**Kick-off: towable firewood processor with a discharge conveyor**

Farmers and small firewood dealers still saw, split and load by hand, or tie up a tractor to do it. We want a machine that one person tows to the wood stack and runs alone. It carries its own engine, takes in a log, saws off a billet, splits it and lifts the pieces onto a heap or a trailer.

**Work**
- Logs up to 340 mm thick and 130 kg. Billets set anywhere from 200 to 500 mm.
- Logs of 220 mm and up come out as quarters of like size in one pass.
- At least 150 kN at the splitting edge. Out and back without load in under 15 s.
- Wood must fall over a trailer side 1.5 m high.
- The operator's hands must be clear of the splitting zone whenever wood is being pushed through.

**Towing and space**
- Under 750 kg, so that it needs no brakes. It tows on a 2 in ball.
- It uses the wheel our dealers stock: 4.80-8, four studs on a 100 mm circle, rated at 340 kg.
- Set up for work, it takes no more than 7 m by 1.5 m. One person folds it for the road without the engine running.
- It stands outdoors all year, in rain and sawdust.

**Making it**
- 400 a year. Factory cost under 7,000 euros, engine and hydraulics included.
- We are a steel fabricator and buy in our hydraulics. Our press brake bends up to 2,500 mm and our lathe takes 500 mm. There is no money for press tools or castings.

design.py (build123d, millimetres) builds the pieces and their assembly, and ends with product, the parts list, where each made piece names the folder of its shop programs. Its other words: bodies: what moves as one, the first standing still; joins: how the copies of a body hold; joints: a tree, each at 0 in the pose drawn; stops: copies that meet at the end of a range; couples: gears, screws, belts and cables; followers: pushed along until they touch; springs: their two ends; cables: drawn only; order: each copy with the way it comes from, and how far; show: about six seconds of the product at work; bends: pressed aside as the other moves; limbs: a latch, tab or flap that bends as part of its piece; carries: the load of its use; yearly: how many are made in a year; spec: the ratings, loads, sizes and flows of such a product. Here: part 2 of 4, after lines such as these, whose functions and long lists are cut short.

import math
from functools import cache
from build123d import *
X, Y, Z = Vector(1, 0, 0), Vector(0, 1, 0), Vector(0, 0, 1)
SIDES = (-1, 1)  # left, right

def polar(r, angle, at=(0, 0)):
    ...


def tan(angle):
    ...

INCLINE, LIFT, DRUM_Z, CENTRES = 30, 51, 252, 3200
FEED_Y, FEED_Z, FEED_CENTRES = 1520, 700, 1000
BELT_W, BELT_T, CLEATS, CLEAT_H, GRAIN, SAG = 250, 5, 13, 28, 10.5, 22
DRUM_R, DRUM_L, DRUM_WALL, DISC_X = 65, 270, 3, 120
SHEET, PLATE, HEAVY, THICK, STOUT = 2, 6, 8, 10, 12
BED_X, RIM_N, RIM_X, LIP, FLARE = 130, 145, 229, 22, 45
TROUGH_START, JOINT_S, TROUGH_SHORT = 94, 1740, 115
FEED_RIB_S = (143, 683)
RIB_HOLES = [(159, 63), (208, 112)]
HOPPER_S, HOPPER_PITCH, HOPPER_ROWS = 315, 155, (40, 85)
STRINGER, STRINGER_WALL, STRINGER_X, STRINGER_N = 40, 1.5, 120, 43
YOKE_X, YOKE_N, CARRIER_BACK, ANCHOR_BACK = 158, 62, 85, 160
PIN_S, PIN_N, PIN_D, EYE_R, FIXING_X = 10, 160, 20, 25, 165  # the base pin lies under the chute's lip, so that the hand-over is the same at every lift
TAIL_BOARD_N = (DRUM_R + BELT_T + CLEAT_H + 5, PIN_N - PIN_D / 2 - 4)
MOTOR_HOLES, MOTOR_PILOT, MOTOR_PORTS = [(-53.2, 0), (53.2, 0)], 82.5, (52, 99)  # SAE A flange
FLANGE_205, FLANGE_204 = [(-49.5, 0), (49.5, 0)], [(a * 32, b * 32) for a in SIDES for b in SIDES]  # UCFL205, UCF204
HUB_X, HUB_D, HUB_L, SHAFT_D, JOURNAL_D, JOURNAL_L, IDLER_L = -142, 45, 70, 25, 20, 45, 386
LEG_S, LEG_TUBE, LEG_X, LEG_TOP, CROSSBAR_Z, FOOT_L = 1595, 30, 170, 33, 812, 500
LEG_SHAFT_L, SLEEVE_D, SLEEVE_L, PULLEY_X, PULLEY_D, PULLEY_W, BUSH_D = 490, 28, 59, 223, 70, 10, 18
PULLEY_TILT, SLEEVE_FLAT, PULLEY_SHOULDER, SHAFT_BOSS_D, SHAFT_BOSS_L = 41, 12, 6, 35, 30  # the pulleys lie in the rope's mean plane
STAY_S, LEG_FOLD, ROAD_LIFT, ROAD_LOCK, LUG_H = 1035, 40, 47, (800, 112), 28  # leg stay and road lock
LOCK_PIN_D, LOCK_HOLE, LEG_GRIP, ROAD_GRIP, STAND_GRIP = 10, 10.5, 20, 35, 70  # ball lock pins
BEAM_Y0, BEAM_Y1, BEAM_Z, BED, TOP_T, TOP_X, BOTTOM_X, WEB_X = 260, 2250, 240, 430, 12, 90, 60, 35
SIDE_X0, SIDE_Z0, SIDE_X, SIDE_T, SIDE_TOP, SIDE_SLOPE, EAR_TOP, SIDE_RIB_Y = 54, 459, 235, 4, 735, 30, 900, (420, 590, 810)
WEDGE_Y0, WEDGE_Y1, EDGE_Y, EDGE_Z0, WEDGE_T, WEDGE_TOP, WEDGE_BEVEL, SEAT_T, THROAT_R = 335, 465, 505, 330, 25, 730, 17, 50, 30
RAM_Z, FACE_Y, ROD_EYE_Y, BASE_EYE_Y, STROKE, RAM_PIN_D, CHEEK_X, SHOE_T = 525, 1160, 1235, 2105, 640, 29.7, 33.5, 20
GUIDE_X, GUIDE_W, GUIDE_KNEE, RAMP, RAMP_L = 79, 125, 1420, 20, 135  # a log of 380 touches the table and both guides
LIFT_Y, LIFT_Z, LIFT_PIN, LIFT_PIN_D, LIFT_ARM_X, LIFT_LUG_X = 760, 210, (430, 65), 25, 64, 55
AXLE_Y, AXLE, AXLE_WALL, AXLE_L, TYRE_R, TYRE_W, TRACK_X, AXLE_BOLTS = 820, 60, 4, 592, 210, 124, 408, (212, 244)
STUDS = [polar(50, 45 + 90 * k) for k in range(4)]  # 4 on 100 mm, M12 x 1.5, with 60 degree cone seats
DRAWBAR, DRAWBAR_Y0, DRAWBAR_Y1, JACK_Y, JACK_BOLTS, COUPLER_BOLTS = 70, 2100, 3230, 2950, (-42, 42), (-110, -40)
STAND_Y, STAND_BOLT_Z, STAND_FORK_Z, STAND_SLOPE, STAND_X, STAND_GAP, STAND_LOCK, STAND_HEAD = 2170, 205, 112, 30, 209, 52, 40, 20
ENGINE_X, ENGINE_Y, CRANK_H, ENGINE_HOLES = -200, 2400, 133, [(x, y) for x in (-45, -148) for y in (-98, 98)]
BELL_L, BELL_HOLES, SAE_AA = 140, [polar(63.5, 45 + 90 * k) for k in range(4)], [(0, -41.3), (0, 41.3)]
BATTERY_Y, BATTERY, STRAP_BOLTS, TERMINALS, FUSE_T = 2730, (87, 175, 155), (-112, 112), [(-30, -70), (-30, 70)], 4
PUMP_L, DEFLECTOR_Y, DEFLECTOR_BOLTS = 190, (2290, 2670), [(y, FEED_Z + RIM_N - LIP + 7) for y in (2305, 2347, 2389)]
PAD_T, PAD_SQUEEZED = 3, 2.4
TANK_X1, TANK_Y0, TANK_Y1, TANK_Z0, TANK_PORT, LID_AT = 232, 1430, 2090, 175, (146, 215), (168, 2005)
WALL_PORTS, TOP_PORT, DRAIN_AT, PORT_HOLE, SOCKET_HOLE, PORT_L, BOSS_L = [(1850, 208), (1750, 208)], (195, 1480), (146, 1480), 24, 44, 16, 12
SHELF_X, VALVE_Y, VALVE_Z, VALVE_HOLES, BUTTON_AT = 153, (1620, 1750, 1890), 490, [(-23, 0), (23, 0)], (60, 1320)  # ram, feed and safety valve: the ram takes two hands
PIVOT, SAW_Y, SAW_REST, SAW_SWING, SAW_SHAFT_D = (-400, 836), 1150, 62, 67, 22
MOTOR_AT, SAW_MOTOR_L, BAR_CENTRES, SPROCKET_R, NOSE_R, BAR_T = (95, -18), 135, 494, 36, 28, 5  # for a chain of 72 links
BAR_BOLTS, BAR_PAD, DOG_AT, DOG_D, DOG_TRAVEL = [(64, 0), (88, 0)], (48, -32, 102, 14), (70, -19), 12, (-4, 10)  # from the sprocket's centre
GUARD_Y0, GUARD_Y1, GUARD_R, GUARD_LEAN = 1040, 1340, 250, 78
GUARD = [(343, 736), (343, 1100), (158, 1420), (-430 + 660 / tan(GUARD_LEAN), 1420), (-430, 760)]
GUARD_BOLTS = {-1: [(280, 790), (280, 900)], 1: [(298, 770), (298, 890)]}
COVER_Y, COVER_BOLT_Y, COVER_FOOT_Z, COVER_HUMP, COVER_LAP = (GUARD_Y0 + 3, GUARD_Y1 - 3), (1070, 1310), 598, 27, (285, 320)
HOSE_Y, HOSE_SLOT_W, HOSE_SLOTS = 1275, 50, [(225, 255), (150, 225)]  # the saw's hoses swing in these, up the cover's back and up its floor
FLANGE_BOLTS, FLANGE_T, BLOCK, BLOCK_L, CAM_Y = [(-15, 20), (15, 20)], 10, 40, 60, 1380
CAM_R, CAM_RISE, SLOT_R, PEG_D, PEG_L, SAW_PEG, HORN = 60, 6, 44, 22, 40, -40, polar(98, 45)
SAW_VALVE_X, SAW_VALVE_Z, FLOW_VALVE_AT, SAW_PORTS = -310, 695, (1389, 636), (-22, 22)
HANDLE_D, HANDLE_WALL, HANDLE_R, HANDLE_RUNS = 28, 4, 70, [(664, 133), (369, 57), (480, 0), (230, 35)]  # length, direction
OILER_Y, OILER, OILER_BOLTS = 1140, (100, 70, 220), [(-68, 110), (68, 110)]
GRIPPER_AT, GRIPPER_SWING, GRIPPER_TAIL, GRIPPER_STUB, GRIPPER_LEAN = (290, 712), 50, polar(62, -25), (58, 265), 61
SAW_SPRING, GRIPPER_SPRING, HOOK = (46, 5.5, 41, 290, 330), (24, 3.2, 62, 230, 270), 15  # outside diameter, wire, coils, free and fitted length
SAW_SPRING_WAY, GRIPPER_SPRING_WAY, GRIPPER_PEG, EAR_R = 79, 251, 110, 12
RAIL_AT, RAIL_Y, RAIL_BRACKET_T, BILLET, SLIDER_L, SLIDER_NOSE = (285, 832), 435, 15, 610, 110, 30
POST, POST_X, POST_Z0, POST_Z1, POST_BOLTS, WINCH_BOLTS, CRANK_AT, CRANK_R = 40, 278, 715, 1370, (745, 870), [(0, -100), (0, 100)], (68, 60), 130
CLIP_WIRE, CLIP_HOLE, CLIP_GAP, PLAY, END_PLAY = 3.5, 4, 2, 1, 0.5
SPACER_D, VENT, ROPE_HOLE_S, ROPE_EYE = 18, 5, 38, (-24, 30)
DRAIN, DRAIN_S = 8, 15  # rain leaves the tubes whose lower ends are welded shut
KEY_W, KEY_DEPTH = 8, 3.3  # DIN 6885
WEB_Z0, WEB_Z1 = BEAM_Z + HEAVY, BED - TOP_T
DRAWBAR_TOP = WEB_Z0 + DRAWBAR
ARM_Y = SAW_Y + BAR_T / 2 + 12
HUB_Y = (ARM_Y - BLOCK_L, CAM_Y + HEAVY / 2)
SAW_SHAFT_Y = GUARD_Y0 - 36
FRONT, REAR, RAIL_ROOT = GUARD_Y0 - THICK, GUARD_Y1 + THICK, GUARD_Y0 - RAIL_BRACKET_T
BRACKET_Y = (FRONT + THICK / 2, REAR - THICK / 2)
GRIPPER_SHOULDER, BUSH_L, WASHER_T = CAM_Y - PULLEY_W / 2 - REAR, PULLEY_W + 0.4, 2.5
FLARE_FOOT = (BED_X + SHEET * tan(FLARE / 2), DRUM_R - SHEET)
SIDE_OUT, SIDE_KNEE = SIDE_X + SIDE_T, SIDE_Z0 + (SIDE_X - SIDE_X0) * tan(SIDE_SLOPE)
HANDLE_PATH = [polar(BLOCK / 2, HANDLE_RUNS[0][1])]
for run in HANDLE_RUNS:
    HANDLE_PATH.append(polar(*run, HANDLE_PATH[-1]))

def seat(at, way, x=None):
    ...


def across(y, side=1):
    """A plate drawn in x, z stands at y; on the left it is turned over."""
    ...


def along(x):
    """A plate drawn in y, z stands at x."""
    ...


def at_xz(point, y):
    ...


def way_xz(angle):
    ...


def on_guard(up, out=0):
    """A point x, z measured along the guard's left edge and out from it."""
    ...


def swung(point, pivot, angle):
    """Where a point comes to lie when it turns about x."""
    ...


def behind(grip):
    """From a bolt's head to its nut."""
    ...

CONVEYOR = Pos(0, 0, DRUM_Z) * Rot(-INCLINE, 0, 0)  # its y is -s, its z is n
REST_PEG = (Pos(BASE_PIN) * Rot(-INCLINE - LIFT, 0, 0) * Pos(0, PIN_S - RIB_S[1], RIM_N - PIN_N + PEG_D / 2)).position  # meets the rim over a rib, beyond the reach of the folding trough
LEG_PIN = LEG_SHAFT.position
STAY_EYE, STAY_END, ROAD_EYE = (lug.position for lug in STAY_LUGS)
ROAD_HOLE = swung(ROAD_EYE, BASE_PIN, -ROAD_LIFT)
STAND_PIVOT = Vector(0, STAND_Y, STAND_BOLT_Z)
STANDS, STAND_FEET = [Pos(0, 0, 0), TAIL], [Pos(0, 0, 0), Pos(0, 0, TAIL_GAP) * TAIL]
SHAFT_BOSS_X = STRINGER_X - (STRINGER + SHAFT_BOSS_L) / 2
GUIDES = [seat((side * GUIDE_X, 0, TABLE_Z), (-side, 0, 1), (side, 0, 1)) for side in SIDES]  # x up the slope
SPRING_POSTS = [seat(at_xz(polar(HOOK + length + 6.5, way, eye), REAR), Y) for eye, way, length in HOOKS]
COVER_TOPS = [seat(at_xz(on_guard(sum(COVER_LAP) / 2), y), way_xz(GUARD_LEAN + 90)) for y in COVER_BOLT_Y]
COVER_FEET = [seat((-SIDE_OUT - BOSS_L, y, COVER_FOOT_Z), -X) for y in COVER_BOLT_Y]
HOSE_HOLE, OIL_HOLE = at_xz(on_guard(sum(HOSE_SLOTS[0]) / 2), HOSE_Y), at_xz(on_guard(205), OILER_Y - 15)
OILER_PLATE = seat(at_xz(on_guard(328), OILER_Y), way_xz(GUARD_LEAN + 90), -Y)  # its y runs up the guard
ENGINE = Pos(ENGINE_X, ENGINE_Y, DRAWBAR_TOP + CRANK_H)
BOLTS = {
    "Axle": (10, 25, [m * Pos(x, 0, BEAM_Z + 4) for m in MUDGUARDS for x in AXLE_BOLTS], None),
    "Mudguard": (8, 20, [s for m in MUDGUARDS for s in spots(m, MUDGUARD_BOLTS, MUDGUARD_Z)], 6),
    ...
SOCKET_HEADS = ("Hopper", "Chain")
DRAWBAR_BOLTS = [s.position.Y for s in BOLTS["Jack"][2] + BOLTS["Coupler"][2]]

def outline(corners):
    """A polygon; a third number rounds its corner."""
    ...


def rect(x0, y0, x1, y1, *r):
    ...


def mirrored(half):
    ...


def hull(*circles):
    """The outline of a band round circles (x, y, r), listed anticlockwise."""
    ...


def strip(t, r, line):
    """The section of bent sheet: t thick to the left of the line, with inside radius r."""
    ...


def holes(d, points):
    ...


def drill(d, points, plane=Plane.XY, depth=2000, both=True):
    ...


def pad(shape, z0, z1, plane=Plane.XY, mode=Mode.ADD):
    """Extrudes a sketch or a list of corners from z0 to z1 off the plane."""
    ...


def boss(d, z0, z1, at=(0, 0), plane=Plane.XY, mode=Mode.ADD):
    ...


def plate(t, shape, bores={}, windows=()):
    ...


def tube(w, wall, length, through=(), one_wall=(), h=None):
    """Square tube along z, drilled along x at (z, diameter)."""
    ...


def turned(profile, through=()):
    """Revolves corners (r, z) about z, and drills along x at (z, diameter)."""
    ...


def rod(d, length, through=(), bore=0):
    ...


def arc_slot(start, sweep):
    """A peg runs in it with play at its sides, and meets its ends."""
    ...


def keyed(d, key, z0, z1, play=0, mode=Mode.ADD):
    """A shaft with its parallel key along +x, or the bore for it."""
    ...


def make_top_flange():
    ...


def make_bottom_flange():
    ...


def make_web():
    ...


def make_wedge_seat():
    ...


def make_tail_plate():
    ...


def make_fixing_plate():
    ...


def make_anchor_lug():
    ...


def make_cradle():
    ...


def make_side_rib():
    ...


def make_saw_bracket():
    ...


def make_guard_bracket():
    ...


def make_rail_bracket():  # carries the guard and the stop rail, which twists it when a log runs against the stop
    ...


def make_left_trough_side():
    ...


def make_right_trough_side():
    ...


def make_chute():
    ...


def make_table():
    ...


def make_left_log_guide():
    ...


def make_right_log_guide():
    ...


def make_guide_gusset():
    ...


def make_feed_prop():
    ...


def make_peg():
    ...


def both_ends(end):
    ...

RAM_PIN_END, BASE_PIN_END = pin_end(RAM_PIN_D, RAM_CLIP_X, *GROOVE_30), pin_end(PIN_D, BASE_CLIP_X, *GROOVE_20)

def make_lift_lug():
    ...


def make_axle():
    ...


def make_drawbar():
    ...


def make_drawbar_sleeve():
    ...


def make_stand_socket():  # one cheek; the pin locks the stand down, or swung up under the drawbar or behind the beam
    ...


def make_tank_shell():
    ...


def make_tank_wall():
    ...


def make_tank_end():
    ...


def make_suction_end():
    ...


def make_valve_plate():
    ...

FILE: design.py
def make_engine_platform():
    with BuildPart() as p:
        pad(strip(4, 4, mirrored([(135, -64), (135, 0)])), -230, -DRAWBAR / 2 - ENGINE_X, Plane.YZ)
        drill(11, ENGINE_HOLES)
    return p.part

def make_deflector():  # keeps the muffler's heat off belt and bearing, and bark and logs off the engine
    with BuildPart() as p:
        pad(strip(SHEET, 3, [(-203, 575), (-203, 745), (-RIM_X, 785), (-RIM_X, 855), (-350, 935)]), -DEFLECTOR_Y[1], -DEFLECTOR_Y[0], Plane.XZ)
        drill(6.6, DEFLECTOR_BOLTS, Plane.YZ)
    return p.part


def make_battery_strap():
    x, y, z = BATTERY[0] / 2 + 1.5, BATTERY[1] / 2 + 1.5, BATTERY[2] + PAD_SQUEEZED
    with BuildPart() as p:
        pad(strip(SHEET, 2, mirrored([(STRAP_BOLTS[0] - 15, BOSS_L), (-y, BOSS_L), (-y, z)])), -15, 15, Plane.YZ)
        pad(strip(SHEET, 2, mirrored([(-x, z - 25), (-x, z)])), -20, 20, Plane.XZ)
        drill(11, [(0, v) for v in STRAP_BOLTS])
    return p.part


def make_battery_pad():
    return plate(PAD_T, rect(-15, -50, 15, 50, 3))


# ---- Saw and guard
def make_saw_shaft():
    return rod(SAW_SHAFT_D - 0.05, HUB_Y[1] + BLOCK_L - SAW_SHAFT_Y, [(y + BLOCK_L / 2 - SAW_SHAFT_Y, 10.2) for y in HUB_Y])


def make_saw_flange():
    return plate(FLANGE_T, hull((0, 0, 20), (*FLANGE_BOLTS[1], 10), (*FLANGE_BOLTS[0], 10)), {25: [(0, 0)], 6.6: FLANGE_BOLTS})


def make_saw_hub():
    with BuildPart() as p:
        pad(rect(-BLOCK / 2, -BLOCK / 2, BLOCK / 2, BLOCK / 2), 0, BLOCK_L)
        drill(SAW_SHAFT_D, [(0, 0)])
        drill(10.2, [(0, BLOCK_L / 2)], Plane.YZ)
    return p.part


def make_saw_arm():  # its nose stays 20 mm clear of the thickest log
    x, y = MOTOR_AT
    with BuildSketch() as s:
        add(hull((0, 0, 32), (x, y, 53)))
        add(hull((x, y, 53), (x + 78, y - 10, 28)))
    return plate(HEAVY, s.sketch, {23: [(0, 0)], 51.5: [MOTOR_AT], 9: [(x + a, y + b) for a, b in SAE_AA + BAR_BOLTS]})


def make_bar_pad():  # the tension dog slides in its slot
    (x, y), (back, out) = DOG_AT, DOG_TRAVEL
    slot = Pos(x + (back + out) / 2, y) * SlotCenterToCenter(out - back, DOG_D + 0.6)
    with BuildPart() as p:
        add(plate(STOUT, rect(*BAR_PAD, 6), {8: BAR_BOLTS}, [slot]))
        drill(6.6, [(y, 0)], Plane.YZ.offset(x), both=False)
    return p.part


DOG = [(0, 0.3 - STOUT / 2), (DOG_D / 2, 0.3 - STOUT / 2), (DOG_D / 2, STOUT / 2 - 0.3), (3, STOUT / 2 - 0.3), (3, STOUT / 2 + BAR_T - 0.5), (0, STOUT / 2 + BAR_T - 0.5)]


def make_tension_dog():  # its peg stands in the bar's adjuster hole, and the chain bolt draws it outward
    return turned(DOG, [(0, 6)])


def make_bar_clamp():
    return plate(5, rect(BAR_PAD[0], -28, BAR_PAD[2], 20, 8), {9: BAR_BOLTS})


def make_saw_cam():
    top = CAM_R + CAM_RISE
    with BuildSketch() as s:
        with BuildLine():
            RadiusArc(polar(CAM_R, -110), polar(CAM_R, -88), -CAM_R)
            Line(polar(CAM_R, -88), polar(top, -76))
            RadiusArc(polar(top, -76), polar(top, 55), -top)
            Polyline(polar(top, 55), (0, 0), polar(CAM_R, -110))
        make_face()
        add(hull((0, 0, 34), (*HORN, EAR_R)))
    return plate(HEAVY, s.sketch, {23: [(0, 0)], 10: [HORN]}, [arc_slot(SAW_PEG, SAW_SWING)])

def make_saw_handle():
    with BuildPart() as p:
        with BuildLine() as path:
            FilletPolyline(*HANDLE_PATH, radius=HANDLE_R)
        with BuildSketch(Plane((*HANDLE_PATH[0], 0), z_dir=(*polar(1, HANDLE_RUNS[0][1]), 0))):
            Circle(HANDLE_D / 2)
            Circle(HANDLE_D / 2 - HANDLE_WALL, mode=Mode.SUBTRACT)
        sweep(path=path.wire())
    return p.part


SPRING_POST = [(0, 0), (6, 0), (6, 27), (4, 27), (4, 33), (6, 33), (6, 38), (5, 39), (0, 39)]


def make_spring_post():
    return turned(SPRING_POST)


def coil(spring):
    d, wire, *_, length = spring
    return rod(d, length, bore=d - 2 * wire)


def make_return_spring():
    return coil(SAW_SPRING)


def make_gripper_spring():
    return coil(GRIPPER_SPRING)

def make_guard_wall():
    opening = [(-245, GUARD[-1][1]), (-245, 1210, 200), (272, 1210, 200), (272, GUARD[0][1])]
    notch = [(PIVOT[0] - 40, PIVOT[1] - 13), (PIVOT[0] + 13, PIVOT[1] - 13, 12), (PIVOT[0] + 13, PIVOT[1] + 13, 12), (PIVOT[0] - 40, PIVOT[1] + 13)]
    corners = [GUARD[0], *[(*c, GUARD_R) for c in GUARD[1:-1]], GUARD[-1], *opening]
    return plate(SHEET, corners, {9: [(side * x, z) for side in SIDES for x, z in GUARD_BOLTS[side]] + [(BUTTON_AT[0] + x, BUTTON_AT[1]) for x, _ in VALVE_HOLES]}, [notch])


def make_guard_band():
    with BuildPart() as p:
        pad(strip(SHEET, GUARD_R - SHEET, [*GUARD[:-1], on_guard(COVER_LAP[0])]), SHEET - GUARD_Y1, -GUARD_Y0 - SHEET, Plane.XZ)
        drill(9, OILER_BOLTS, Plane(OILER_PLATE), 10)
        for place in COVER_TOPS:
            drill(11, [(0, 0)], Plane(place), 10)
    return p.part


def make_saw_cover():  # closes the guard behind and below the sprocket, and comes off for the bar bolts; sawdust leaves between its feet
    (y0, y1), x = COVER_Y, -SIDE_OUT - BOSS_L
    heel, knee = Vector(x, COVER_FOOT_Z + 27), Vector(on_guard(45, COVER_HUMP))
    back, edge = [knee, on_guard(110, COVER_HUMP), on_guard(175), on_guard(COVER_LAP[1])], heel + (knee - heel).normalized() * 25
    floor = Plane(at_xz(tuple(heel), 0), x_dir=Y, z_dir=at_xz(tuple(knee - heel), 0))
    panels = [Plane(at_xz(on_guard(0), HOSE_Y), x_dir=way_xz(GUARD_LEAN), z_dir=way_xz(GUARD_LEAN + 90)), Plane(floor.origin + HOSE_Y * Y, x_dir=floor.z_dir, z_dir=floor.y_dir)]
    slots = [Pos((start + end) / 2, 0) * SlotCenterToCenter(end - start, HOSE_SLOT_W) for start, end in HOSE_SLOTS]
    with BuildPart() as p:
        pad(strip(SHEET, 3, [edge, *back]), -y1 + 7, -y0 - 7, Plane.XZ)
        for y in COVER_BOLT_Y:
            pad(strip(SHEET, 3, [(x, COVER_FOOT_Z - 16), heel, edge]), -y - 20, -y + 20, Plane.XZ)
        pad(strip(SHEET, 3, [(y0 + SHEET, -36), (y0 + SHEET, 0), (y1 - SHEET, 0), (y1 - SHEET, -36)]), 45, (knee - heel).length - 50, floor)
        for place in COVER_FEET + COVER_TOPS:
            drill(11, [(0, 0)], Plane(place), 5)
        drill(12, [(0, 0)], Plane(OIL_HOLE, z_dir=way_xz(GUARD_LEAN + 90)), 5)
        for slot, panel in zip(slots, panels):
            pad(slot, -5, 5, panel, Mode.SUBTRACT)
    return p.part


def make_oiler_plate():
    return plate(3, rect(-82, 40, 82, 180, 10), {9: OILER_BOLTS})


def make_oiler_body():
    return tube(OILER[0], 2, OILER[2], h=OILER[1])


def make_oiler_end():
    return plate(PLATE, rect(-OILER[0] / 2, -OILER[1] / 2, OILER[0] / 2, OILER[1] / 2, 3), {PORT_HOLE: [(0, 0)]})


# ---- Gripper and length stop
def make_gripper():
    centre = (-640, 110)
    teeth = [polar(620 - 10 * (k % 2), 8 + 1.4 * k, centre) for k in range(25)]
    horn = [polar(13, GRIPPER_LEAN + 90, GRIPPER_STUB), polar(13, GRIPPER_LEAN - 90, GRIPPER_STUB)]
    back = [(*polar(650, 41, centre), 10), (*polar(662, 29, centre), 200), (*polar(662, 15.5, centre), 15), (25, 250, 12)]
    with BuildSketch() as s:
        add(outline([(-22, 0), (-20, 110), *teeth, *back, *horn, (24, 160, 60), (24, 0)]))
        add(hull((0, 0, 28), (*GRIPPER_TAIL, EAR_R)))
        with BuildLine():
            sector = RadiusArc(polar(76, 18), polar(76, 152), -76)
            Polyline(sector @ 1, (-24, -12), (30, 0), sector @ 0)
        make_face()
    return plate(PULLEY_W, s.sketch, {BUSH_D: [(0, 0)], 10: [GRIPPER_TAIL]}, [arc_slot(GRIPPER_PEG, -GRIPPER_SWING)])


def bush_profile(shoulder):
    bore, flange, body = 5.25, 14, BUSH_D / 2 - 0.04
    return [(bore, 0), (flange, 0), (flange, shoulder), (body, shoulder), (body, shoulder + BUSH_L), (bore, shoulder + BUSH_L)]


def make_gripper_bush():
    return turned(bush_profile(GRIPPER_SHOULDER))


def make_stop_rail():
    with BuildPart() as p:
        pad(rect(-15, -15, 15, 15, 3), 0, RAIL_ROOT - RAIL_Y)
        drill(9, [(0, BOLTS["Rail"][2][0].position.Y - RAIL_Y)], Plane.YZ)
    return p.part


def make_stop_slider():
    return tube(40, 4, SLIDER_L, one_wall=[(SLIDER_L - SLIDER_NOSE / 2, 11)])


def make_stop_plate():  # its tip is cranked up: the thickest billet passes under it
    return plate(STOUT, [(-331, 22, 15), (-250, 22, 60), (-60, -45), (32, -45, 6), (32, 50, 6), (-250, 80, 60), (-331, 80, 15)], windows=[rect(-20.15, -20.15, 20.15, 20.15, 5)])


# ---- Gantry
def make_gantry_post():
    return tube(POST, 4, POST_Z1 - POST_Z0, [(z - POST_Z0, SPACER_D) for z in POST_BOLTS])


def make_post_sleeve():
    return rod(SPACER_D, POST, bore=10)


def make_gantry_bar():
    return tube(POST, 2, 2 * POST_X + POST)


def make_winch_plate():
    return plate(HEAVY, rect(-40, -118, 40, 118, 15), {11: WINCH_BOLTS})


def make_rest_arm():
    y, z = ROAD_HOLE.Y, ROAD_HOLE.Z
    return plate(STOUT, [(BEAM_Y0, z + 25, 5), (BEAM_Y0, z + 100, 5), (y - 20, z + 18, 16), (y - 20, z - 20, 16), (REST_PEG.Y, REST_PEG.Z - 22, 40)], {LOCK_HOLE: [(y, z)]})


def make_rope_eye():
    return plate(HEAVY, [(-18, 0), (18, 0), (18, 50, 12), (-45, 50, 18), (-45, 10, 15)], {16: [ROPE_EYE]})


# ---- Conveyors
def trough(length):
    """From y = 0 toward -y."""
    rim = BED_X + (RIM_N - DRUM_R) / tan(FLARE)
    with BuildPart() as p:
        pad(strip(SHEET, 5, mirrored([(RIM_X, RIM_N - LIP), (RIM_X, RIM_N), (rim, RIM_N), (BED_X, DRUM_R)])), 0, length, Plane.XZ)
    return p.part


LOWER_L, UPPER_L, FEED_L = JOINT_S - TROUGH_START, CENTRES - TROUGH_SHORT - JOINT_S, FEED_CENTRES - TROUGH_SHORT - TROUGH_START


def make_lower_trough():
    with BuildPart() as p:
        add(trough(LOWER_L))
        for s in BOLTS["Hopper"][2]:
            drill(11, [(0, 0)], Plane((CONVEYOR * Pos(0, -TROUGH_START, 0)).inverse() * s), 10)
    return p.part


def make_upper_trough():
    return trough(UPPER_L)


def make_feed_trough():
    with BuildPart() as p:
        add(trough(FEED_L))
        drill(6.6, [(FEED_Y + TROUGH_START - y, z - FEED_Z) for y, z in DEFLECTOR_BOLTS], Plane.YZ.offset(RIM_X), 5)
    return p.part


def make_lower_stringer():
    return tube(STRINGER, STRINGER_WALL, LOWER_L, [(LEG_S + s - TROUGH_START, PIN_D + 2 * PLAY) for s in (0, ROPE_HOLE_S)] + [(DRAIN_S, DRAIN)])


def make_upper_stringer():
    return tube(STRINGER, STRINGER_WALL, UPPER_L)


def make_feed_stringer():
    return tube(STRINGER, STRINGER_WALL, FEED_L)


def make_trough_rib():
    x, top, drop = STRINGER_X + STRINGER / 2, RIM_N - SHEET, FLARE_FOOT[0] - FLARE_FOOT[1]
    return plate(PLATE, [(x, 22), (x, x - drop), (top + drop, top, 6), (RIM_X - 3, top, 5), (RIM_X - 3, 105, 10), (x + 3, 22)], {11: RIB_HOLES})


def make_rib_pad():
    return plate(3, [(-44, 0), (44, 0), (44, 35), (30, 62, 8), (-30, 62, 8), (-44, 35)], {6: [(-26, 40), (26, 40)]})


def hinge_lug(hole):
    return plate(PLATE, [(6, -22), (75, -22), (75, -12), (10, 18, 20), (-18, 18, 16), (-18, -16, 14)], {hole: [(0, 0)]})


def make_lower_lug():
    return hinge_lug(10.5)


def make_upper_lug():
    return hinge_lug(BUSH_D + 0.5)


def make_hopper_plate():
    knee = (168, 0)
    with BuildPart() as p:
        pad(strip(SHEET, 2, [(14, 0), knee, polar(38, 90 - FLARE, knee)]), -215, 215, Plane.XZ)
        drill(11, [(a, k * HOPPER_PITCH) for a in HOPPER_ROWS for k in (-1, 0, 1)], depth=5)
    return p.part


def yoke(back, cheek, motor_side=None):
    """A U of plate round a drum; the cheeks are trimmed to their outline in y, z."""
    way = 1 if back > 0 else -1
    with BuildPart() as p:
        pad(strip(PLATE, 8, mirrored([(way * YOKE_X, -way * 200), (way * YOKE_X, back)])), -200, 200)
        pad([(back, -YOKE_N), (back - way * 25, -YOKE_N), *cheek, (back - way * 25, YOKE_N), (back, YOKE_N)], -200, 200, Plane.YZ, Mode.INTERSECT)
        if motor_side:
            motor, bearing = (Plane.YZ.offset(k * motor_side * YOKE_X) for k in (1, -1))
            drill(MOTOR_PILOT + 0.5, [(0, 0)], motor, 10)
            drill(13.5, MOTOR_HOLES, motor, 10)
            drill(13.5, FLANGE_205, bearing, 10)
            pad([(-15, -100), (15, -100), (15, 15, 14), (-15, 15, 14)], -10, 10, bearing, Mode.SUBTRACT)
    return p.part


def make_drive_yoke():
    y, top = -PIN_S, PIN_N + EYE_R
    with BuildPart() as p:
        add(yoke(-TROUGH_START, [(70, -YOKE_N, 30), (70, YOKE_N, 30), (y + EYE_R, top, 20), (y - EYE_R, top, 20), (25 - TROUGH_START, PIN_N - 35, 10)], -1))
        drill(PIN_D + 0.5, [(y, PIN_N)], Plane.YZ)
    return p.part


def make_tail_board():  # closes the hopper's back above the cleats
    return plate(PLATE, rect(PLATE - YOKE_X, TAIL_BOARD_N[0], YOKE_X - PLATE, TAIL_BOARD_N[1]))


def make_feed_yoke():
    return yoke(-TROUGH_START, [(70, -YOKE_N, 40), (70, YOKE_N, 40)], 1)


def make_carrier():
    with BuildPart() as p:
        add(yoke(CARRIER_BACK, [(20, -46), (-50, -46, 10), (-50, -14), (14, -14, 13), (14, 14, 13), (-50, 14), (-50, 46, 10), (20, 46)]))
        drill(11, FLANGE_204, Plane.YZ)
        drill(13, [(side * STRINGER_X, 0) for side in SIDES], Plane.XZ)
    return p.part


def make_prong():
    return tube(35, 2, 180)


def make_tension_plate():  # its ears hold the tension bolts below the stringers, where a spanner reaches them from the side
    inner, outer, low, high = (at + k * STRINGER / 2 for at in (STRINGER_X, STRINGER_N) for k in SIDES)
    half = [(inner, high), (inner, low), (outer, low), (outer, -19, 12), (inner, -19, 12), (inner - 30, low)]
    return plate(THICK, mirrored(half), {13: [(side * STRINGER_X, 0) for side in SIDES]})


def make_drum_shell():
    return rod(2 * DRUM_R, DRUM_L, bore=2 * (DRUM_R - DRUM_WALL))


def disc(bore):
    with BuildPart() as p:
        with BuildSketch():
            Circle(DRUM_R - DRUM_WALL - 0.2)
            holes(bore + 0.3, [(0, 0)])
            holes(10, [(side * (DRUM_R - 16), 0) for side in SIDES])  # drains for plating
        extrude(amount=PLATE / 2, both=True)
    return p.part


def make_drum_disc():
    return disc(SHAFT_D)


def make_hub_disc():
    return disc(HUB_D)


def make_drive_hub():  # takes the motor's 25 mm shaft and 8 mm DIN 6885 key
    with BuildPart() as p:
        add(rod(HUB_D, HUB_L, bore=SHAFT_D))
        pad(rect(0, -KEY_W / 2, SHAFT_D / 2 + KEY_DEPTH, KEY_W / 2), 0, HUB_L, mode=Mode.SUBTRACT)
    return p.part


DRIVE_SHAFT_X = HUB_X + HUB_L - 20


def make_drive_shaft():
    return rod(SHAFT_D - 0.05, YOKE_X + 38 - DRIVE_SHAFT_X)


IDLER_END = [(0, 0), (JOURNAL_D / 2 - 1, 0), (JOURNAL_D / 2 - 0.015, 1), (JOURNAL_D / 2 - 0.015, JOURNAL_L), (SHAFT_D / 2, JOURNAL_L)]


def make_idler_shaft():
    return turned(IDLER_END + [(r, IDLER_L - z) for r, z in reversed(IDLER_END)])


def make_base_pin():
    return both_ends(BASE_PIN_END)


def make_leg_lug():
    return plate(HEAVY, rect(-26, -32, 35, 26, 10), {PIN_D + 0.5: [(0, 0)]})


def make_stay_lug():
    return plate(HEAVY, [(-15, -LUG_H), (15, -LUG_H), (15, 15, 12), (-15, 15, 12)], {LOCK_HOLE: [(0, 0)]})


def make_leg_stay():  # pinned at its end it holds the leg standing, at its inner hole folded against the belt
    standing, folded = ((end - STAY_EYE).length for end in (STAY_END, swung(STAY_END, LEG_PIN, LEG_FOLD)))
    return plate(HEAVY, hull((0, 0, 18), (standing, 0, 14)), {BUSH_D + 0.5: [(0, 0)], LOCK_HOLE: [(standing, 0), (folded, 0)]})


def make_leg_upright():
    return tube(LEG_TUBE, 2, LEG_PIN.Z + LEG_TOP - LEG_TUBE, [(LEG_PIN.Z - LEG_TUBE, PIN_D + 0.5)])


def make_leg_crossbar():
    return tube(LEG_TUBE, 2, 2 * LEG_X - LEG_TUBE, one_wall=[(LEG_X - LEG_TUBE / 2, VENT)])


def make_leg_foot():  # the uprights drain into it
    return tube(LEG_TUBE, 2, FOOT_L, one_wall=[(FOOT_L / 2 + side * LEG_X, DRAIN) for side in SIDES])


def make_leg_shaft():
    return rod(PIN_D, LEG_SHAFT_L, [(LEG_SHAFT_L / 2 + x, d) for x, d in ((-PULLEY_X, 10.5), (SHAFT_BOSS_X, 8.5), (PULLEY_X, 10.5))])


def make_shaft_boss():  # its cross bolt keeps the rope from turning the pulleys over
    return rod(SHAFT_BOSS_D, SHAFT_BOSS_L, [(SHAFT_BOSS_L / 2, 8)], PIN_D + 0.5)


def make_pulley_sleeve():
    with BuildPart() as p:
        add(rod(SLEEVE_D, SLEEVE_L, [(LEG_SHAFT_L / 2 - PULLEY_X, 10.5)], PIN_D + 0.5))
        split(bisect_by=Plane.YZ.offset(SLEEVE_FLAT), keep=Keep.BOTTOM)  # seat of the bush
    return p.part


def make_pivot_bush():
    return turned(bush_profile(PULLEY_SHOULDER))


def make_rope_keeper():
    out = PULLEY_D / 2 + 2
    with BuildPart() as p:
        pad(strip(SHEET, 2, [(-15, 0), (out, 0), (out, -PULLEY_W - 3)]), -11, 11, Plane.XZ)
        drill(10.5, [(0, 0)])
    return p.part


ROPE_GROOVE = 6


def make_pulley():
    with BuildPart() as p:
        add(rod(PULLEY_D, PULLEY_W, bore=BUSH_D))
        with BuildSketch(Plane.XZ):
            with Locations((PULLEY_D / 2 + 2, PULLEY_W / 2)):
                SlotOverall(2 * ROPE_GROOVE + 4, ROPE_GROOVE)
        revolve(axis=Axis.Z, mode=Mode.SUBTRACT)
    return p.part


HEX = {6: (10, 4, 5.2, 7), 8: (13, 5.3, 6.8, 9.2), 10: (16, 6.4, 8.4, 11.4), 12: (18, 7.5, 10.8, 14.4), 16: (24, 10)}  # flats, head, nut, lock nut


def hexagon(flats, z0, z1):
    pad([polar(flats / math.sqrt(3), 60 * k) for k in range(6)], z0, z1)


@cache
def make_bolt(d, length, socket=False):
    with BuildPart() as p:
        boss(d, -length, 0)
        if socket:
            boss(1.6 * d, 0, d)
            pad([polar(0.46 * d, 60 * k) for k in range(6)], d / 2, d, mode=Mode.SUBTRACT)
        else:
            hexagon(HEX[d][0], 0, HEX[d][1])
    return p.part


@cache
def make_nut(d, lock=True):
    flats, _, height, collar = HEX[d]
    with BuildPart() as p:
        hexagon(flats, 0, height)
        if lock:
            boss(0.9 * flats, height, collar)
        drill(d, [(0, 0)])
    return p.part


WHEEL_SEAT = [(0, -3), (7, -3), (7 + 4 * tan(30), 1), (0, 1)]  # r, z of the cone, from the rim's outer face


def make_wheel_nut():
    with BuildPart() as p:
        add(turned(WHEEL_SEAT))
        hexagon(19, 1, 15)
        drill(12, [(0, 0)])
    return p.part


def make_lock_pin(length):  # the balls at its tip and their push button are left out
    r = LOCK_PIN_D / 2 - 0.05
    return turned([(0, -length - 4), (r - 1, -length - 4), (r, -length - 3), (r, 0), (8, 0), (8, 14), (13, 18), (13, 26, 3), (0, 26)])


def make_set_screw():
    with BuildPart() as p:
        boss(6, -6, 0)
        pad([polar(1.73, 60 * k) for k in range(6)], -3, 0, mode=Mode.SUBTRACT)
    return p.part


def make_clip(pin):
    r, c = pin / 2, (pin + CLIP_WIRE) / 2
    with BuildPart() as p:
        with BuildLine() as path:
            FilletPolyline((r + 10, 0), (-r - 22, 0), (-r - 22, c), (c * tan(22.5), c), (c * tan(22.5) + c / 2, c / 2), (c + 9, c / 2 + 5), radius=0.45 * c)
        with BuildSketch(Plane.YZ.offset(r + 10)):
            Circle(CLIP_WIRE / 2)
        sweep(path=path.wire())
    return p.part


def make_circlip(root, width, t):
    with BuildPart() as p:
        with BuildSketch():
            with Locations((-width / 4, 0)):
                Circle(root / 2 + 0.75 * width)
            with Locations(*[(root / 2 + 0.7 * width, side * width) for side in SIDES]):  # lugs
                Circle(0.8 * width)
                Circle(1, mode=Mode.SUBTRACT)
            holes(root, [(0, 0)])
            add(outline(rect(0, -width / 4, root, width / 4)), mode=Mode.SUBTRACT)
        extrude(amount=t)
    return p.part

def make_grip(d, handle, length):
    bore = 0.97 * handle
    return turned([(0, 0), (bore / 2, 0), (bore / 2, 6 - length), (d / 2, 6 - length, 1), (d / 2, 6, 0.4 * d), (0, 6)])

def make_belt(centres, cleats, sag):
    r = DRUM_R + BELT_T
    half = centres + math.pi * r

    def face(run, out):
        back, run = divmod((run + centres + r * math.radians(INCLINE)) % (2 * half), half)
        y, z = polar(r + out, 90 + math.degrees(max(0, run - centres) / r), (-min(run, centres), 0))
        return (-centres - y, -z - 4 * sag * max(0, run * (centres - run)) / centres ** 2) if back else (y, z)

    pitch = 2 * half / max(cleats, 1)
    ribs = 2 * round(pitch / GRAIN)
    grain = [(k * pitch / ribs, -1.2 * (k % 2)) for k in range(ribs)]
    if cleats:
        grain = [(-9, 0), (-3.5, 8), (-2, CLEAT_H), (2, CLEAT_H), (3.5, 8), (9, 0), *grain[3:-2]]
    with BuildPart() as p:
        with BuildSketch(Plane.YZ):
            Polygon(*[face(k * pitch + run, out) for k in range(max(cleats, 1)) for run, out in grain], align=None)
            with BuildLine():
                Line((0, DRUM_R), (-centres, DRUM_R))
                ThreePointArc((-centres, DRUM_R), (-centres - DRUM_R, 0), (-centres, -DRUM_R))
                ThreePointArc((-centres, -DRUM_R), (-centres / 2, -DRUM_R - sag), (0, -DRUM_R))
                ThreePointArc((0, -DRUM_R), (DRUM_R, 0), (0, DRUM_R))
            make_face(mode=Mode.SUBTRACT)
        extrude(amount=BELT_W / 2, both=True)
    return p.part


def make_bearing(flange, t, points, hole, d, height, ring):
    with BuildPart() as p:
        pad(flange, 0, t)
        add(turned([(0, t), (d / 2, t), (d / 2, height, 5), (0, height)]))
        boss(8, 0, d / 2 + 12, (0, t + 6), Plane.XZ.rotated((0, 0, 180)))  # grease nipple
        drill(ring + 0.2, [(0, 0)])
        boss(ring + 6.2, 10.9, 19.1, mode=Mode.SUBTRACT)
        drill(hole, points)
    return p.part


def make_bearing_ring(bore, d, end, side):
    with BuildPart() as p:
        boss(d, 2, end)
        boss(d + 6, 11, 19)
        drill(bore, [(0, 0)])
        drill(6, [(0, end - 4)], Plane.XZ, -side * d, both=False)
    return p.part


def oval(points, end, middle):
    with BuildSketch() as s:
        for point in points:
            add(hull((0, 0, middle), (*point, end)))
    return s.sketch


def make_motor():
    with BuildPart() as p:
        pad(oval(MOTOR_HOLES, 13, 50), 0, 13)
        boss(MOTOR_PILOT, -6, 0)
        pad(rect(-37, -45, 37, 42, 14), 13, 118)
        add(turned([(0, 118), (50, 118), (50, 146, 3), (0, 146)]))
        for k in range(7):
            boss(14, 146, 152, polar(36, 360 * k / 7))
        boss(SHAFT_D + 0.1, -6, 20, mode=Mode.SUBTRACT)
        drill(13.5, MOTOR_HOLES, depth=13)
        drill(22, [(0, z) for z in MOTOR_PORTS], Plane.XZ.offset(-42), 16)
    return p.part


def make_motor_shaft():
    with BuildPart() as p:
        boss(SHAFT_D - 0.02, -20, 20)
        boss(30, -YOKE_X - HUB_X, -6.2)
        keyed(SHAFT_D - 0.02, KEY_W, -54, -20)
    return p.part


def make_elbow():
    with BuildPart() as p:
        with BuildLine(Plane.XZ) as path:
            FilletPolyline((0, 14), (0, 50), (30, 50), radius=20)
        with BuildSketch(Plane.XY.offset(14)):
            Circle(8)
        sweep(path=path.wire())
        boss(22, -14, 0)
        hexagon(27, 0, 9)  # adapter
        boss(22, 9, 12)
        hexagon(27, 12, 28)  # swivel nut
        boss(24, 28, 58, (0, 50), Plane.YZ)
    return p.part


def make_fitting(d, length, tail=(), screw=22):
    """A cap, plug, tap, filter, strainer or return pipe; tail: diameter and length of what stands in the tank."""
    with BuildPart() as p:
        boss(screw, -14, 0)
        hexagon({22: 27, 42: 50}[screw], 0, 10)
        add(turned([(0, 10), (d / 2, 10), (d / 2, length, 2), (0, length)]))
        if tail:
            boss(tail[0], -tail[1], -14)
    return p.part


STUB_TOP = AXLE / 2 - AXLE_WALL  # the bolts draw the 50 mm stub up against the tube


def make_stub_axle():
    with BuildPart() as p:
        pad(rect(STUB_TOP - 50, -25, STUB_TOP, 25, 4), -218, -62)
        boss(25, -62, 20)
        drill(10, [(0, x - TRACK_X) for x in AXLE_BOLTS], Plane.YZ.offset(STUB_TOP), 24)
    return p.part


def make_wheel_hub():
    with BuildPart() as p:
        add(turned([(12.55, -61), (31, -61), (31, -12), (65, -12), (65, -2), (31, -2), (31, 45, 12), (0, 45), (0, 20.5), (12.55, 20.5)]))
        for at in STUDS:
            boss(12, -2, 22, at)
    return p.part


def make_rim():
    half = [(99, 2), (99, 51), (114, 51), (114, 48), (102, 48)]
    with BuildPart() as p:
        add(turned([(31.2, 2), *half, *[(r, -z) for r, z in reversed(half)], (31.2, -2)]))
        with Locations(*[(*at, 2) for at in STUDS]):
            add(turned(WHEEL_SEAT), mode=Mode.SUBTRACT)
        drill(15, STUDS)
    return p.part


def make_tyre():
    half = [(102, 48), (115, 48), (155, TYRE_W / 2 + 3, 50), (TYRE_R - 2, 50, 12)]
    half += [(TYRE_R - dr, z + dz) for z in (30, 10) for dr, dz in ((0, 2), (5, 2), (5, -2), (0, -2))]
    with BuildPart() as p:
        add(turned(half + [(r, -z, *rest) for r, z, *rest in reversed(half)]))
        with Locations((0, 0, -52), (0, 0, 52)):
            with PolarLocations(TYRE_R, 36, 5):
                Box(26, 4, 24, mode=Mode.SUBTRACT)
    return p.part


def make_coupler():  # for a 2 in ball
    with BuildPart() as p:
        pad(rect(-38, -140, 38, 120), -25, 38)
        boss(76, -25, 38, (0, 150))
        pad(rect(-38, 120, 38, 150), -25, 38)
        add(Solid.make_sphere(38, Plane((0, 150, 38)), 0, 90))
        pad(rect(-12, -60, 12, 90, 8), 38, 58)  # latch
        pad(rect(-35, -140, 35, 100), -25, 35, mode=Mode.SUBTRACT)
        boss(50.8, -25, 38, (0, 150), mode=Mode.SUBTRACT)
        drill(13, [(y, 0) for y in COUPLER_BOLTS], Plane.YZ)
    return p.part


JACK_AXIS, JACK_HEAD, JACK_DOWN, JACK_UP = (-32, 0), 480, 150, 70


def make_jack():
    with BuildPart() as p:
        pad(rect(-58, WEB_Z0, 58, DRAWBAR_TOP, 8), -6, 0, Plane.YZ)
        pad(rect(-20, -15, -6, 15), WEB_Z0, DRAWBAR_TOP)
        boss(50, 240, 600, JACK_AXIS)
        boss(12, -110, -50, (0, 570), Plane.YZ)
        boss(12, 450, 576, (-110, 0))
        boss(22, -190, -104, (0, 455), Plane.YZ)
        boss(40.2, 240, JACK_HEAD, JACK_AXIS, mode=Mode.SUBTRACT)
        boss(44.2, JACK_HEAD - JACK_DOWN, JACK_HEAD + 20 + JACK_UP, JACK_AXIS, mode=Mode.SUBTRACT)
        drill(13, [(y, DRAWBAR_TOP - DRAWBAR / 2) for y in JACK_BOLTS], Plane.YZ)
    return p.part


def make_jack_leg():
    with BuildPart() as p:
        pad([(-30, 165), (30, 165), (62, 60, 12), (25, 60, 12)], -62, -2, Plane.YZ)
        pad(rect(-100, 0, 150, 158), -58, -6, Plane.YZ, Mode.SUBTRACT)
        boss(150, -55, -9, (42, 75), Plane.YZ)
        boss(14, -66, 2, (42, 75), Plane.YZ)
        boss(40, 165, JACK_HEAD, JACK_AXIS)
        boss(44, JACK_HEAD, JACK_HEAD + 20, JACK_AXIS)
    return p.part


EYE_X = CHEEK_X - 7.5 - END_PLAY


def make_barrel():
    """From the base eye, toward +z."""
    with BuildPart() as p:
        add(turned([(0, 45), (57.5, 45), (57.5, 800), (22.55, 800), (22.55, 110 + STROKE), (50.8, 110 + STROKE), (50.8, 60), (0, 60)]))
        pad(rect(-EYE_X, -30, EYE_X, 30), 0, 45)
        boss(60, -EYE_X, EYE_X, plane=Plane.YZ)
        for z in (80, 760):
            boss(34, 52, 62, (0, z), Plane.YZ)
        drill(30, [(0, 0)], Plane.YZ)
    return p.part


def make_piston_rod():
    eye = BASE_EYE_Y - ROD_EYE_Y
    with BuildPart() as p:
        boss(101.5, 60, 110)
        boss(45, 110, eye)
        pad(rect(-EYE_X, -30, EYE_X, 30), eye - 30, BASE_EYE_Y - FACE_Y - 20.2)
        drill(30, [(0, eye)], Plane.YZ)
    return p.part


def make_engine():
    head = Plane((0, 0, 0), x_dir=X, z_dir=(0, *polar(1, 25)))
    with BuildPart() as p:
        pad(rect(-170, -115, -30, 115, 12), -CRANK_H, 15 - CRANK_H)
        pad(rect(-80, 15 - CRANK_H, 80, 110, 25), -200, 0, Plane.YZ)
        pad(rect(-165, -52, -45, 52, 20), 60, 290, head)
        for k in range(6):  # cooling fins
            pad(rect(-178, -65, -32, 65, 20), 135 + 18 * k, 141 + 18 * k, head)
        boss(250, -290, -200, plane=Plane.YZ)
        boss(190, -358, -290, plane=Plane.YZ)
        for k in range(-4, 5):  # recoil louvres
            pad(rect(-100, 14 * k - 3, 100, 14 * k + 3), -358, -335, Plane.YZ, Mode.SUBTRACT)
        pad(rect(-320, -190, -15, 50, 50), 105, 260)  # fuel tank
        boss(70, 260, 285, (-170, -70))
        pad(rect(-150, 70, -15, 250, 25), 130, 260)  # muffler
        pad(rect(-330, 70, -160, 250, 50), 110, 270)  # air cleaner
        boss(75, -230, -80, (-112, 20), Plane.YZ)  # starter
        boss(25.5, -30, 0, plane=Plane.YZ, mode=Mode.SUBTRACT)
        drill(11, ENGINE_HOLES, Plane.XY.offset(-CRANK_H), 15)
        drill(8, BELL_HOLES, Plane.YZ, 20)
    return p.part


def make_keyed_shaft(d, key, z0, z1, z2):
    """Plain from z0 to z1, keyed from there to z2."""
    with BuildPart() as p:
        boss(d, *sorted((z0, z1)))
        keyed(d, key, *sorted((z1, z2)))
    return p.part


def make_coupling():
    with BuildPart() as p:
        boss(65, 56, 128)
        keyed(25.4, 6.35, 56, 88, 0.03, Mode.SUBTRACT)
        keyed(12.7, 3.2, 102, 128, 0.03, Mode.SUBTRACT)
    return p.part


def make_bell_housing():
    with BuildPart() as p:
        add(turned([(42, 0), (75, 0), (75, 10), (50, 10), (50, BELL_L), (25.45, BELL_L), (25.45, BELL_L - 8), (36, BELL_L - 10), (36, 20)]))
        drill(9, BELL_HOLES)
        drill(8, SAE_AA, Plane.XY.offset(BELL_L), 14)
    return p.part


def make_gear_unit(hole, length):
    """A gear pump or motor on an SAE AA flange."""
    with BuildPart() as p:
        pad(oval(SAE_AA, 10, 34), 0, 12 if hole == 8 else 10)
        boss(50.8, -4, 0)
        pad(rect(-36, -28, 36, 28, 12), 10, length)
        boss(26, -42, 42, (0, length - 30), Plane.YZ)
        boss(12.8, -4, 20, mode=Mode.SUBTRACT)
        drill(hole, SAE_AA)
    return p.part


def make_saw_motor_shaft():
    end = SAW_Y - ARM_Y - HEAVY - 2.5
    with BuildPart() as p:
        add(make_keyed_shaft(12.7, 3.2, 20, -11.5, end))
        boss(18, -11.5, -5)
        boss(6, end, end + 18, mode=Mode.SUBTRACT)
    return p.part


def make_sprocket():
    with BuildPart() as p:
        boss(2 * SPROCKET_R, -3, 3)
        boss(30, -11, -3)
        keyed(12.7, 3.2, -11, 3, 0.03, Mode.SUBTRACT)
    return p.part


def make_guide_bar():
    with BuildPart() as p:
        pad(hull((75, 0, 34), (BAR_CENTRES, 0, NOSE_R - 0.5)), -BAR_T / 2, BAR_T / 2)
        boss(2 * NOSE_R + 2, -0.9, 0.9, (BAR_CENTRES, 0), mode=Mode.SUBTRACT)
        boss(12, -1, 1, (BAR_CENTRES, 0))
        pad(rect(BAR_BOLTS[0][0] - DOG_TRAVEL[1] - 4, -4.1, BAR_BOLTS[1][0] - DOG_TRAVEL[0] + 4, 4.1, 4), -3, 3, mode=Mode.SUBTRACT)  # 8.2 mm mount slot
        drill(6.2, [DOG_AT])
    return p.part


def make_chain():
    with BuildSketch() as s:
        add(hull((0, 0, SPROCKET_R + 5), (BAR_CENTRES, 0, NOSE_R + 5)))
        for side in SIDES:
            for x in range(30, BAR_CENTRES - 10, 33):  # cutters
                y = SPROCKET_R + 4 + (NOSE_R - SPROCKET_R) * x / BAR_CENTRES
                add(outline([(x - side * 8, side * y), (x + side * 6, side * (y + 5)), (x + side * 4, side * y)]))
    return plate(5, s.sketch, windows=[hull((0, 0, SPROCKET_R), (BAR_CENTRES, 0, NOSE_R))])


def valve_block(width, length):
    pad(rect(-37, -width / 2, 37, width / 2, 6), 0, length)
    drill(8, VALVE_HOLES, depth=18)


SPOOL_AT = (0, SAW_VALVE_X - PIVOT[0])
SPOOL_TIP = PIVOT[1] - CAM_R - SAW_VALVE_Z


def make_saw_valve():
    with BuildPart() as p:
        valve_block(48, 133)
        boss(22, -30, 30, (10, 108), Plane.XZ)  # relief valve
        boss(16.1, 10, 37, SPOOL_AT, Plane.YZ, Mode.SUBTRACT)
        boss(20.1, 10, 20 + CAM_RISE, SPOOL_AT, Plane.YZ, Mode.SUBTRACT)
        drill(22, [(x, 0) for x in SAW_PORTS], Plane.XY.offset(133), 16)
    return p.part


def make_spool():
    return turned([(0, 10 + CAM_RISE), (10, 10 + CAM_RISE), (10, 20 + CAM_RISE), (8, 20 + CAM_RISE), (8, SPOOL_TIP, 7), (0, SPOOL_TIP)])


def make_small_block(width, length, knob):
    with BuildPart() as p:
        valve_block(width, length)
        add(turned([(0, length), (knob / 4, length), (knob / 4, length + 10), (knob / 2, length + 10), (knob / 2, length + 22, 4), (0, length + 22)]))
    return p.part


VALVE_PIN, VALVE_LEAN, VALVE_SWING = (55, 30), 26, 12


def make_lever_valve():
    throw = [polar(60, VALVE_LEAN + side * VALVE_SWING, polar(5, VALVE_LEAN + side * (VALVE_SWING + 90), VALVE_PIN)) for side in SIDES]
    root = [polar(5, VALVE_LEAN + side * (VALVE_SWING + 90), VALVE_PIN) for side in SIDES]
    with BuildPart() as p:
        valve_block(48, 60)
        pad(rect(37, 8, 78, 56, 8), -14, 14, Plane.XZ)
        pad([root[0], *throw, root[1]], -5.1, 5.1, Plane.XZ, Mode.SUBTRACT)
        boss(20.2, -5.1, 5.1, VALVE_PIN, Plane.XZ, Mode.SUBTRACT)
    return p.part


def make_valve_lever():
    stem = Plane(at_xz(VALVE_PIN, 0), z_dir=way_xz(VALVE_LEAN))
    with BuildPart() as p:
        boss(20, -5, 5, VALVE_PIN, Plane.XZ)
        boss(9.9, 0, 45, plane=stem)
        boss(14, 45, 320, plane=stem)
        boss(24, 320, 380, plane=stem)
    return p.part


def make_battery():
    w, length, h = BATTERY
    with BuildPart() as p:
        pad(rect(-w / 2, -length / 2, w / 2, length / 2), 0, h)
        chamfer(p.edges().group_by(Axis.Z)[-1], 2)
        for at in TERMINALS:
            boss(12, h, h + 8, at)
        drill(6, TERMINALS, Plane.XY.offset(h + 8), 12)
    return p.part


def make_fuse():
    with BuildPart() as p:
        pad(rect(-52, -8, 8, 8, 3), 0, FUSE_T)
        pad(rect(-36, -8, -12, 8), FUSE_T, 12)
        drill(6.4, [(0, 0)])
    return p.part


def make_terminal_boot():
    with BuildPart() as p:
        add(turned([(10.3, -8), (12, -8), (12, 13, 4), (0, 13), (0, 9), (5.5, 9), (5.5, FUSE_T), (10.3, FUSE_T)]))
        pad(rect(-13, -8.2, 0, 8.2), -8, FUSE_T, mode=Mode.SUBTRACT)
    return p.part


def make_winch():
    with BuildPart() as p:
        pad(rect(-40, -116, 40, 116, 12), 0, 3)
        for x in (-40, 37):
            pad([(-60, 3), (85, 3), (85, 85, 15), (20, 125, 30), (-45, 115, 30)], x, x + 3, Plane.YZ)
        for d, x0, x1 in ((14, -40, 40), (100, -32, -29), (70, -29, 20), (116, 20, 26), (70, 40, 47)):  # axle, drum, rope, gear, cover
            boss(d, x0, x1, (0, 66), Plane.YZ)
        drill(14.2, [CRANK_AT], Plane.YZ)
        drill(11, WINCH_BOLTS)
    return p.part


def make_winch_crank():
    with BuildPart() as p:
        for d, x0, x1 in ((14, -44, 88), (22, -48, -40.2), (19, 18, 36), (30, 48, 62), (20, 77, 84)):  # shaft, nut, pinion, brake, nut
            boss(d, x0, x1, plane=Plane.YZ)
        pad(strip(6, 10, [(77, -14), (77, 25), (97, 55), (103, CRANK_R + 14)]), -12, 12, Plane.XZ)
        boss(12, 92, 205, (0, CRANK_R), Plane.YZ)
    return p.part


def make_winch_grip():
    return turned([(6, 0), (18, 0), (18, 6), (14, 8), (14, 102), (18, 104), (18, 111, 2), (0, 111), (0, 101), (6, 101)])


def make_collar():
    with BuildPart() as p:
        add(rod(36, 14, bore=SAW_SHAFT_D))
        drill(6, [(0, 7)], Plane.YZ, both=False)
    return p.part


def make_knob():
    return turned([(0, 0), (5, 0), (5, 30), (14, 30), (14, 64, 4), (0, 64)])


def bolts(use):
    d, length, seats, _ = BOLTS[use]
    return [s * make_bolt(d, length, use in SOCKET_HEADS) for s in seats]


def nuts(use):
    d, _, seats, grip = BOLTS[use]
    return [s * behind(grip) * make_nut(d) for s in seats]


def copies(piece, places):
    return [place * piece for place in places]


if __name__ == "__main__":
    assembly = Compound(children=[
        Pos(0, 0, BEAM_Z + HEAVY / 2) * make_bottom_flange(),  # Bottom flange
        Pos(0, 0, BED - TOP_T / 2) * make_top_flange(),  # Top flange
        *copies(make_web(), [along(side * (WEB_X + PLATE / 2)) for side in SIDES]),  # Web
        *copies(make_wedge_seat(), [Pos(0, WEDGE_Y0 - PLAY - SEAT_T / 2, WEB_Z0), seat((0, WEDGE_Y1 + PLAY, WEB_Z0 + SEAT_T / 2), Y, X)]),  # Wedge seat
        across(BEAM_Y0 - HEAVY / 2) * make_tail_plate(),  # Tail plate
        *copies(make_fixing_plate(), [along(side * FIXING_X) for side in SIDES]),  # Fixing plate
        *copies(make_anchor_lug(), [along(side * CHEEK_X) for side in SIDES]),  # Anchor lug
        *copies(make_cradle(), [across(BEAM_Y0 + STOUT / 2, side) for side in SIDES]),  # Cradle
        *copies(make_side_rib(), [across(y, side) for side in SIDES for y in SIDE_RIB_Y]),  # Side rib
        *copies(make_saw_bracket(), [across(y, -1) for y in BRACKET_Y]),  # Saw bracket
        across(RAIL_ROOT + RAIL_BRACKET_T / 2) * make_rail_bracket(),  # Rail bracket
        across(BRACKET_Y[1]) * make_guard_bracket(),  # Guard bracket
        make_left_trough_side(),  # Left trough side
        make_right_trough_side(),  # Right trough side
        make_chute(),  # Chute
        make_table(),  # Table
        GUIDES[0] * make_left_log_guide(),  # Left log guide
        GUIDES[1] * make_right_log_guide(),  # Right log guide
        *copies(make_guide_gusset(), [across(GUIDE_KNEE - 16, side) for side in SIDES]),  # Guide gusset
        *copies(make_feed_prop(), [across(FEED_Y + s + (PLATE + STOUT) / 2) for s in FEED_RIB_S]),  # Feed prop
        *copies(make_peg(), [seat(REST_PEG + side * (POST_X - POST / 2 - STOUT) * X, -side * X) for side in SIDES]),  # Peg
        *copies(make_peg(), [seat(at_xz(polar(SLOT_R, a, at), REAR), Y) for at, a in ((PIVOT, SAW_PEG), (GRIPPER_AT, GRIPPER_PEG))]),  # Peg
        *copies(make_spring_post(), SPRING_POSTS),  # Spring post

        *copies(make_lift_lug(), [Pos(0, LIFT_Y, LIFT_Z) * along(side * LIFT_LUG_X) for side in SIDES]),  # Lift lug
        seat(at_xz(RAIL_AT, RAIL_Y), Y, Z) * make_stop_rail(),  # Stop rail

        along(SAW_VALVE_X + PLATE / 2) * make_valve_plate(),  # Valve plate
        seat((-AXLE_L / 2, AXLE_Y, TYRE_R), X, Z) * make_axle(),  # Axle
        seat((0, DRAWBAR_Y0, DRAWBAR_TOP - DRAWBAR / 2), Y, X) * make_drawbar(),  # Drawbar
        *copies(make_drawbar_sleeve(), [seat((-DRAWBAR / 2, y, DRAWBAR_TOP - DRAWBAR / 2), X) for y in DRAWBAR_BOLTS]),  # Drawbar sleeve
        ENGINE * Pos(0, 0, -CRANK_H) * make_engine_platform(),  # Engine platform
        *copies(make_stand_socket(), [t * Pos(STAND_PIVOT) * along(side * (STAND_GAP + PLATE) / 2) for t in STANDS for side in SIDES]),  # Stand socket
        make_tank_shell(),  # Tank shell
        along(BOTTOM_X + 1.5) * make_tank_wall(),  # Tank wall
        across(TANK_Y0 + PLATE / 2) * make_tank_end(),  # Tank end
        across(TANK_Y1 - PLATE / 2) * make_suction_end(),  # Suction end
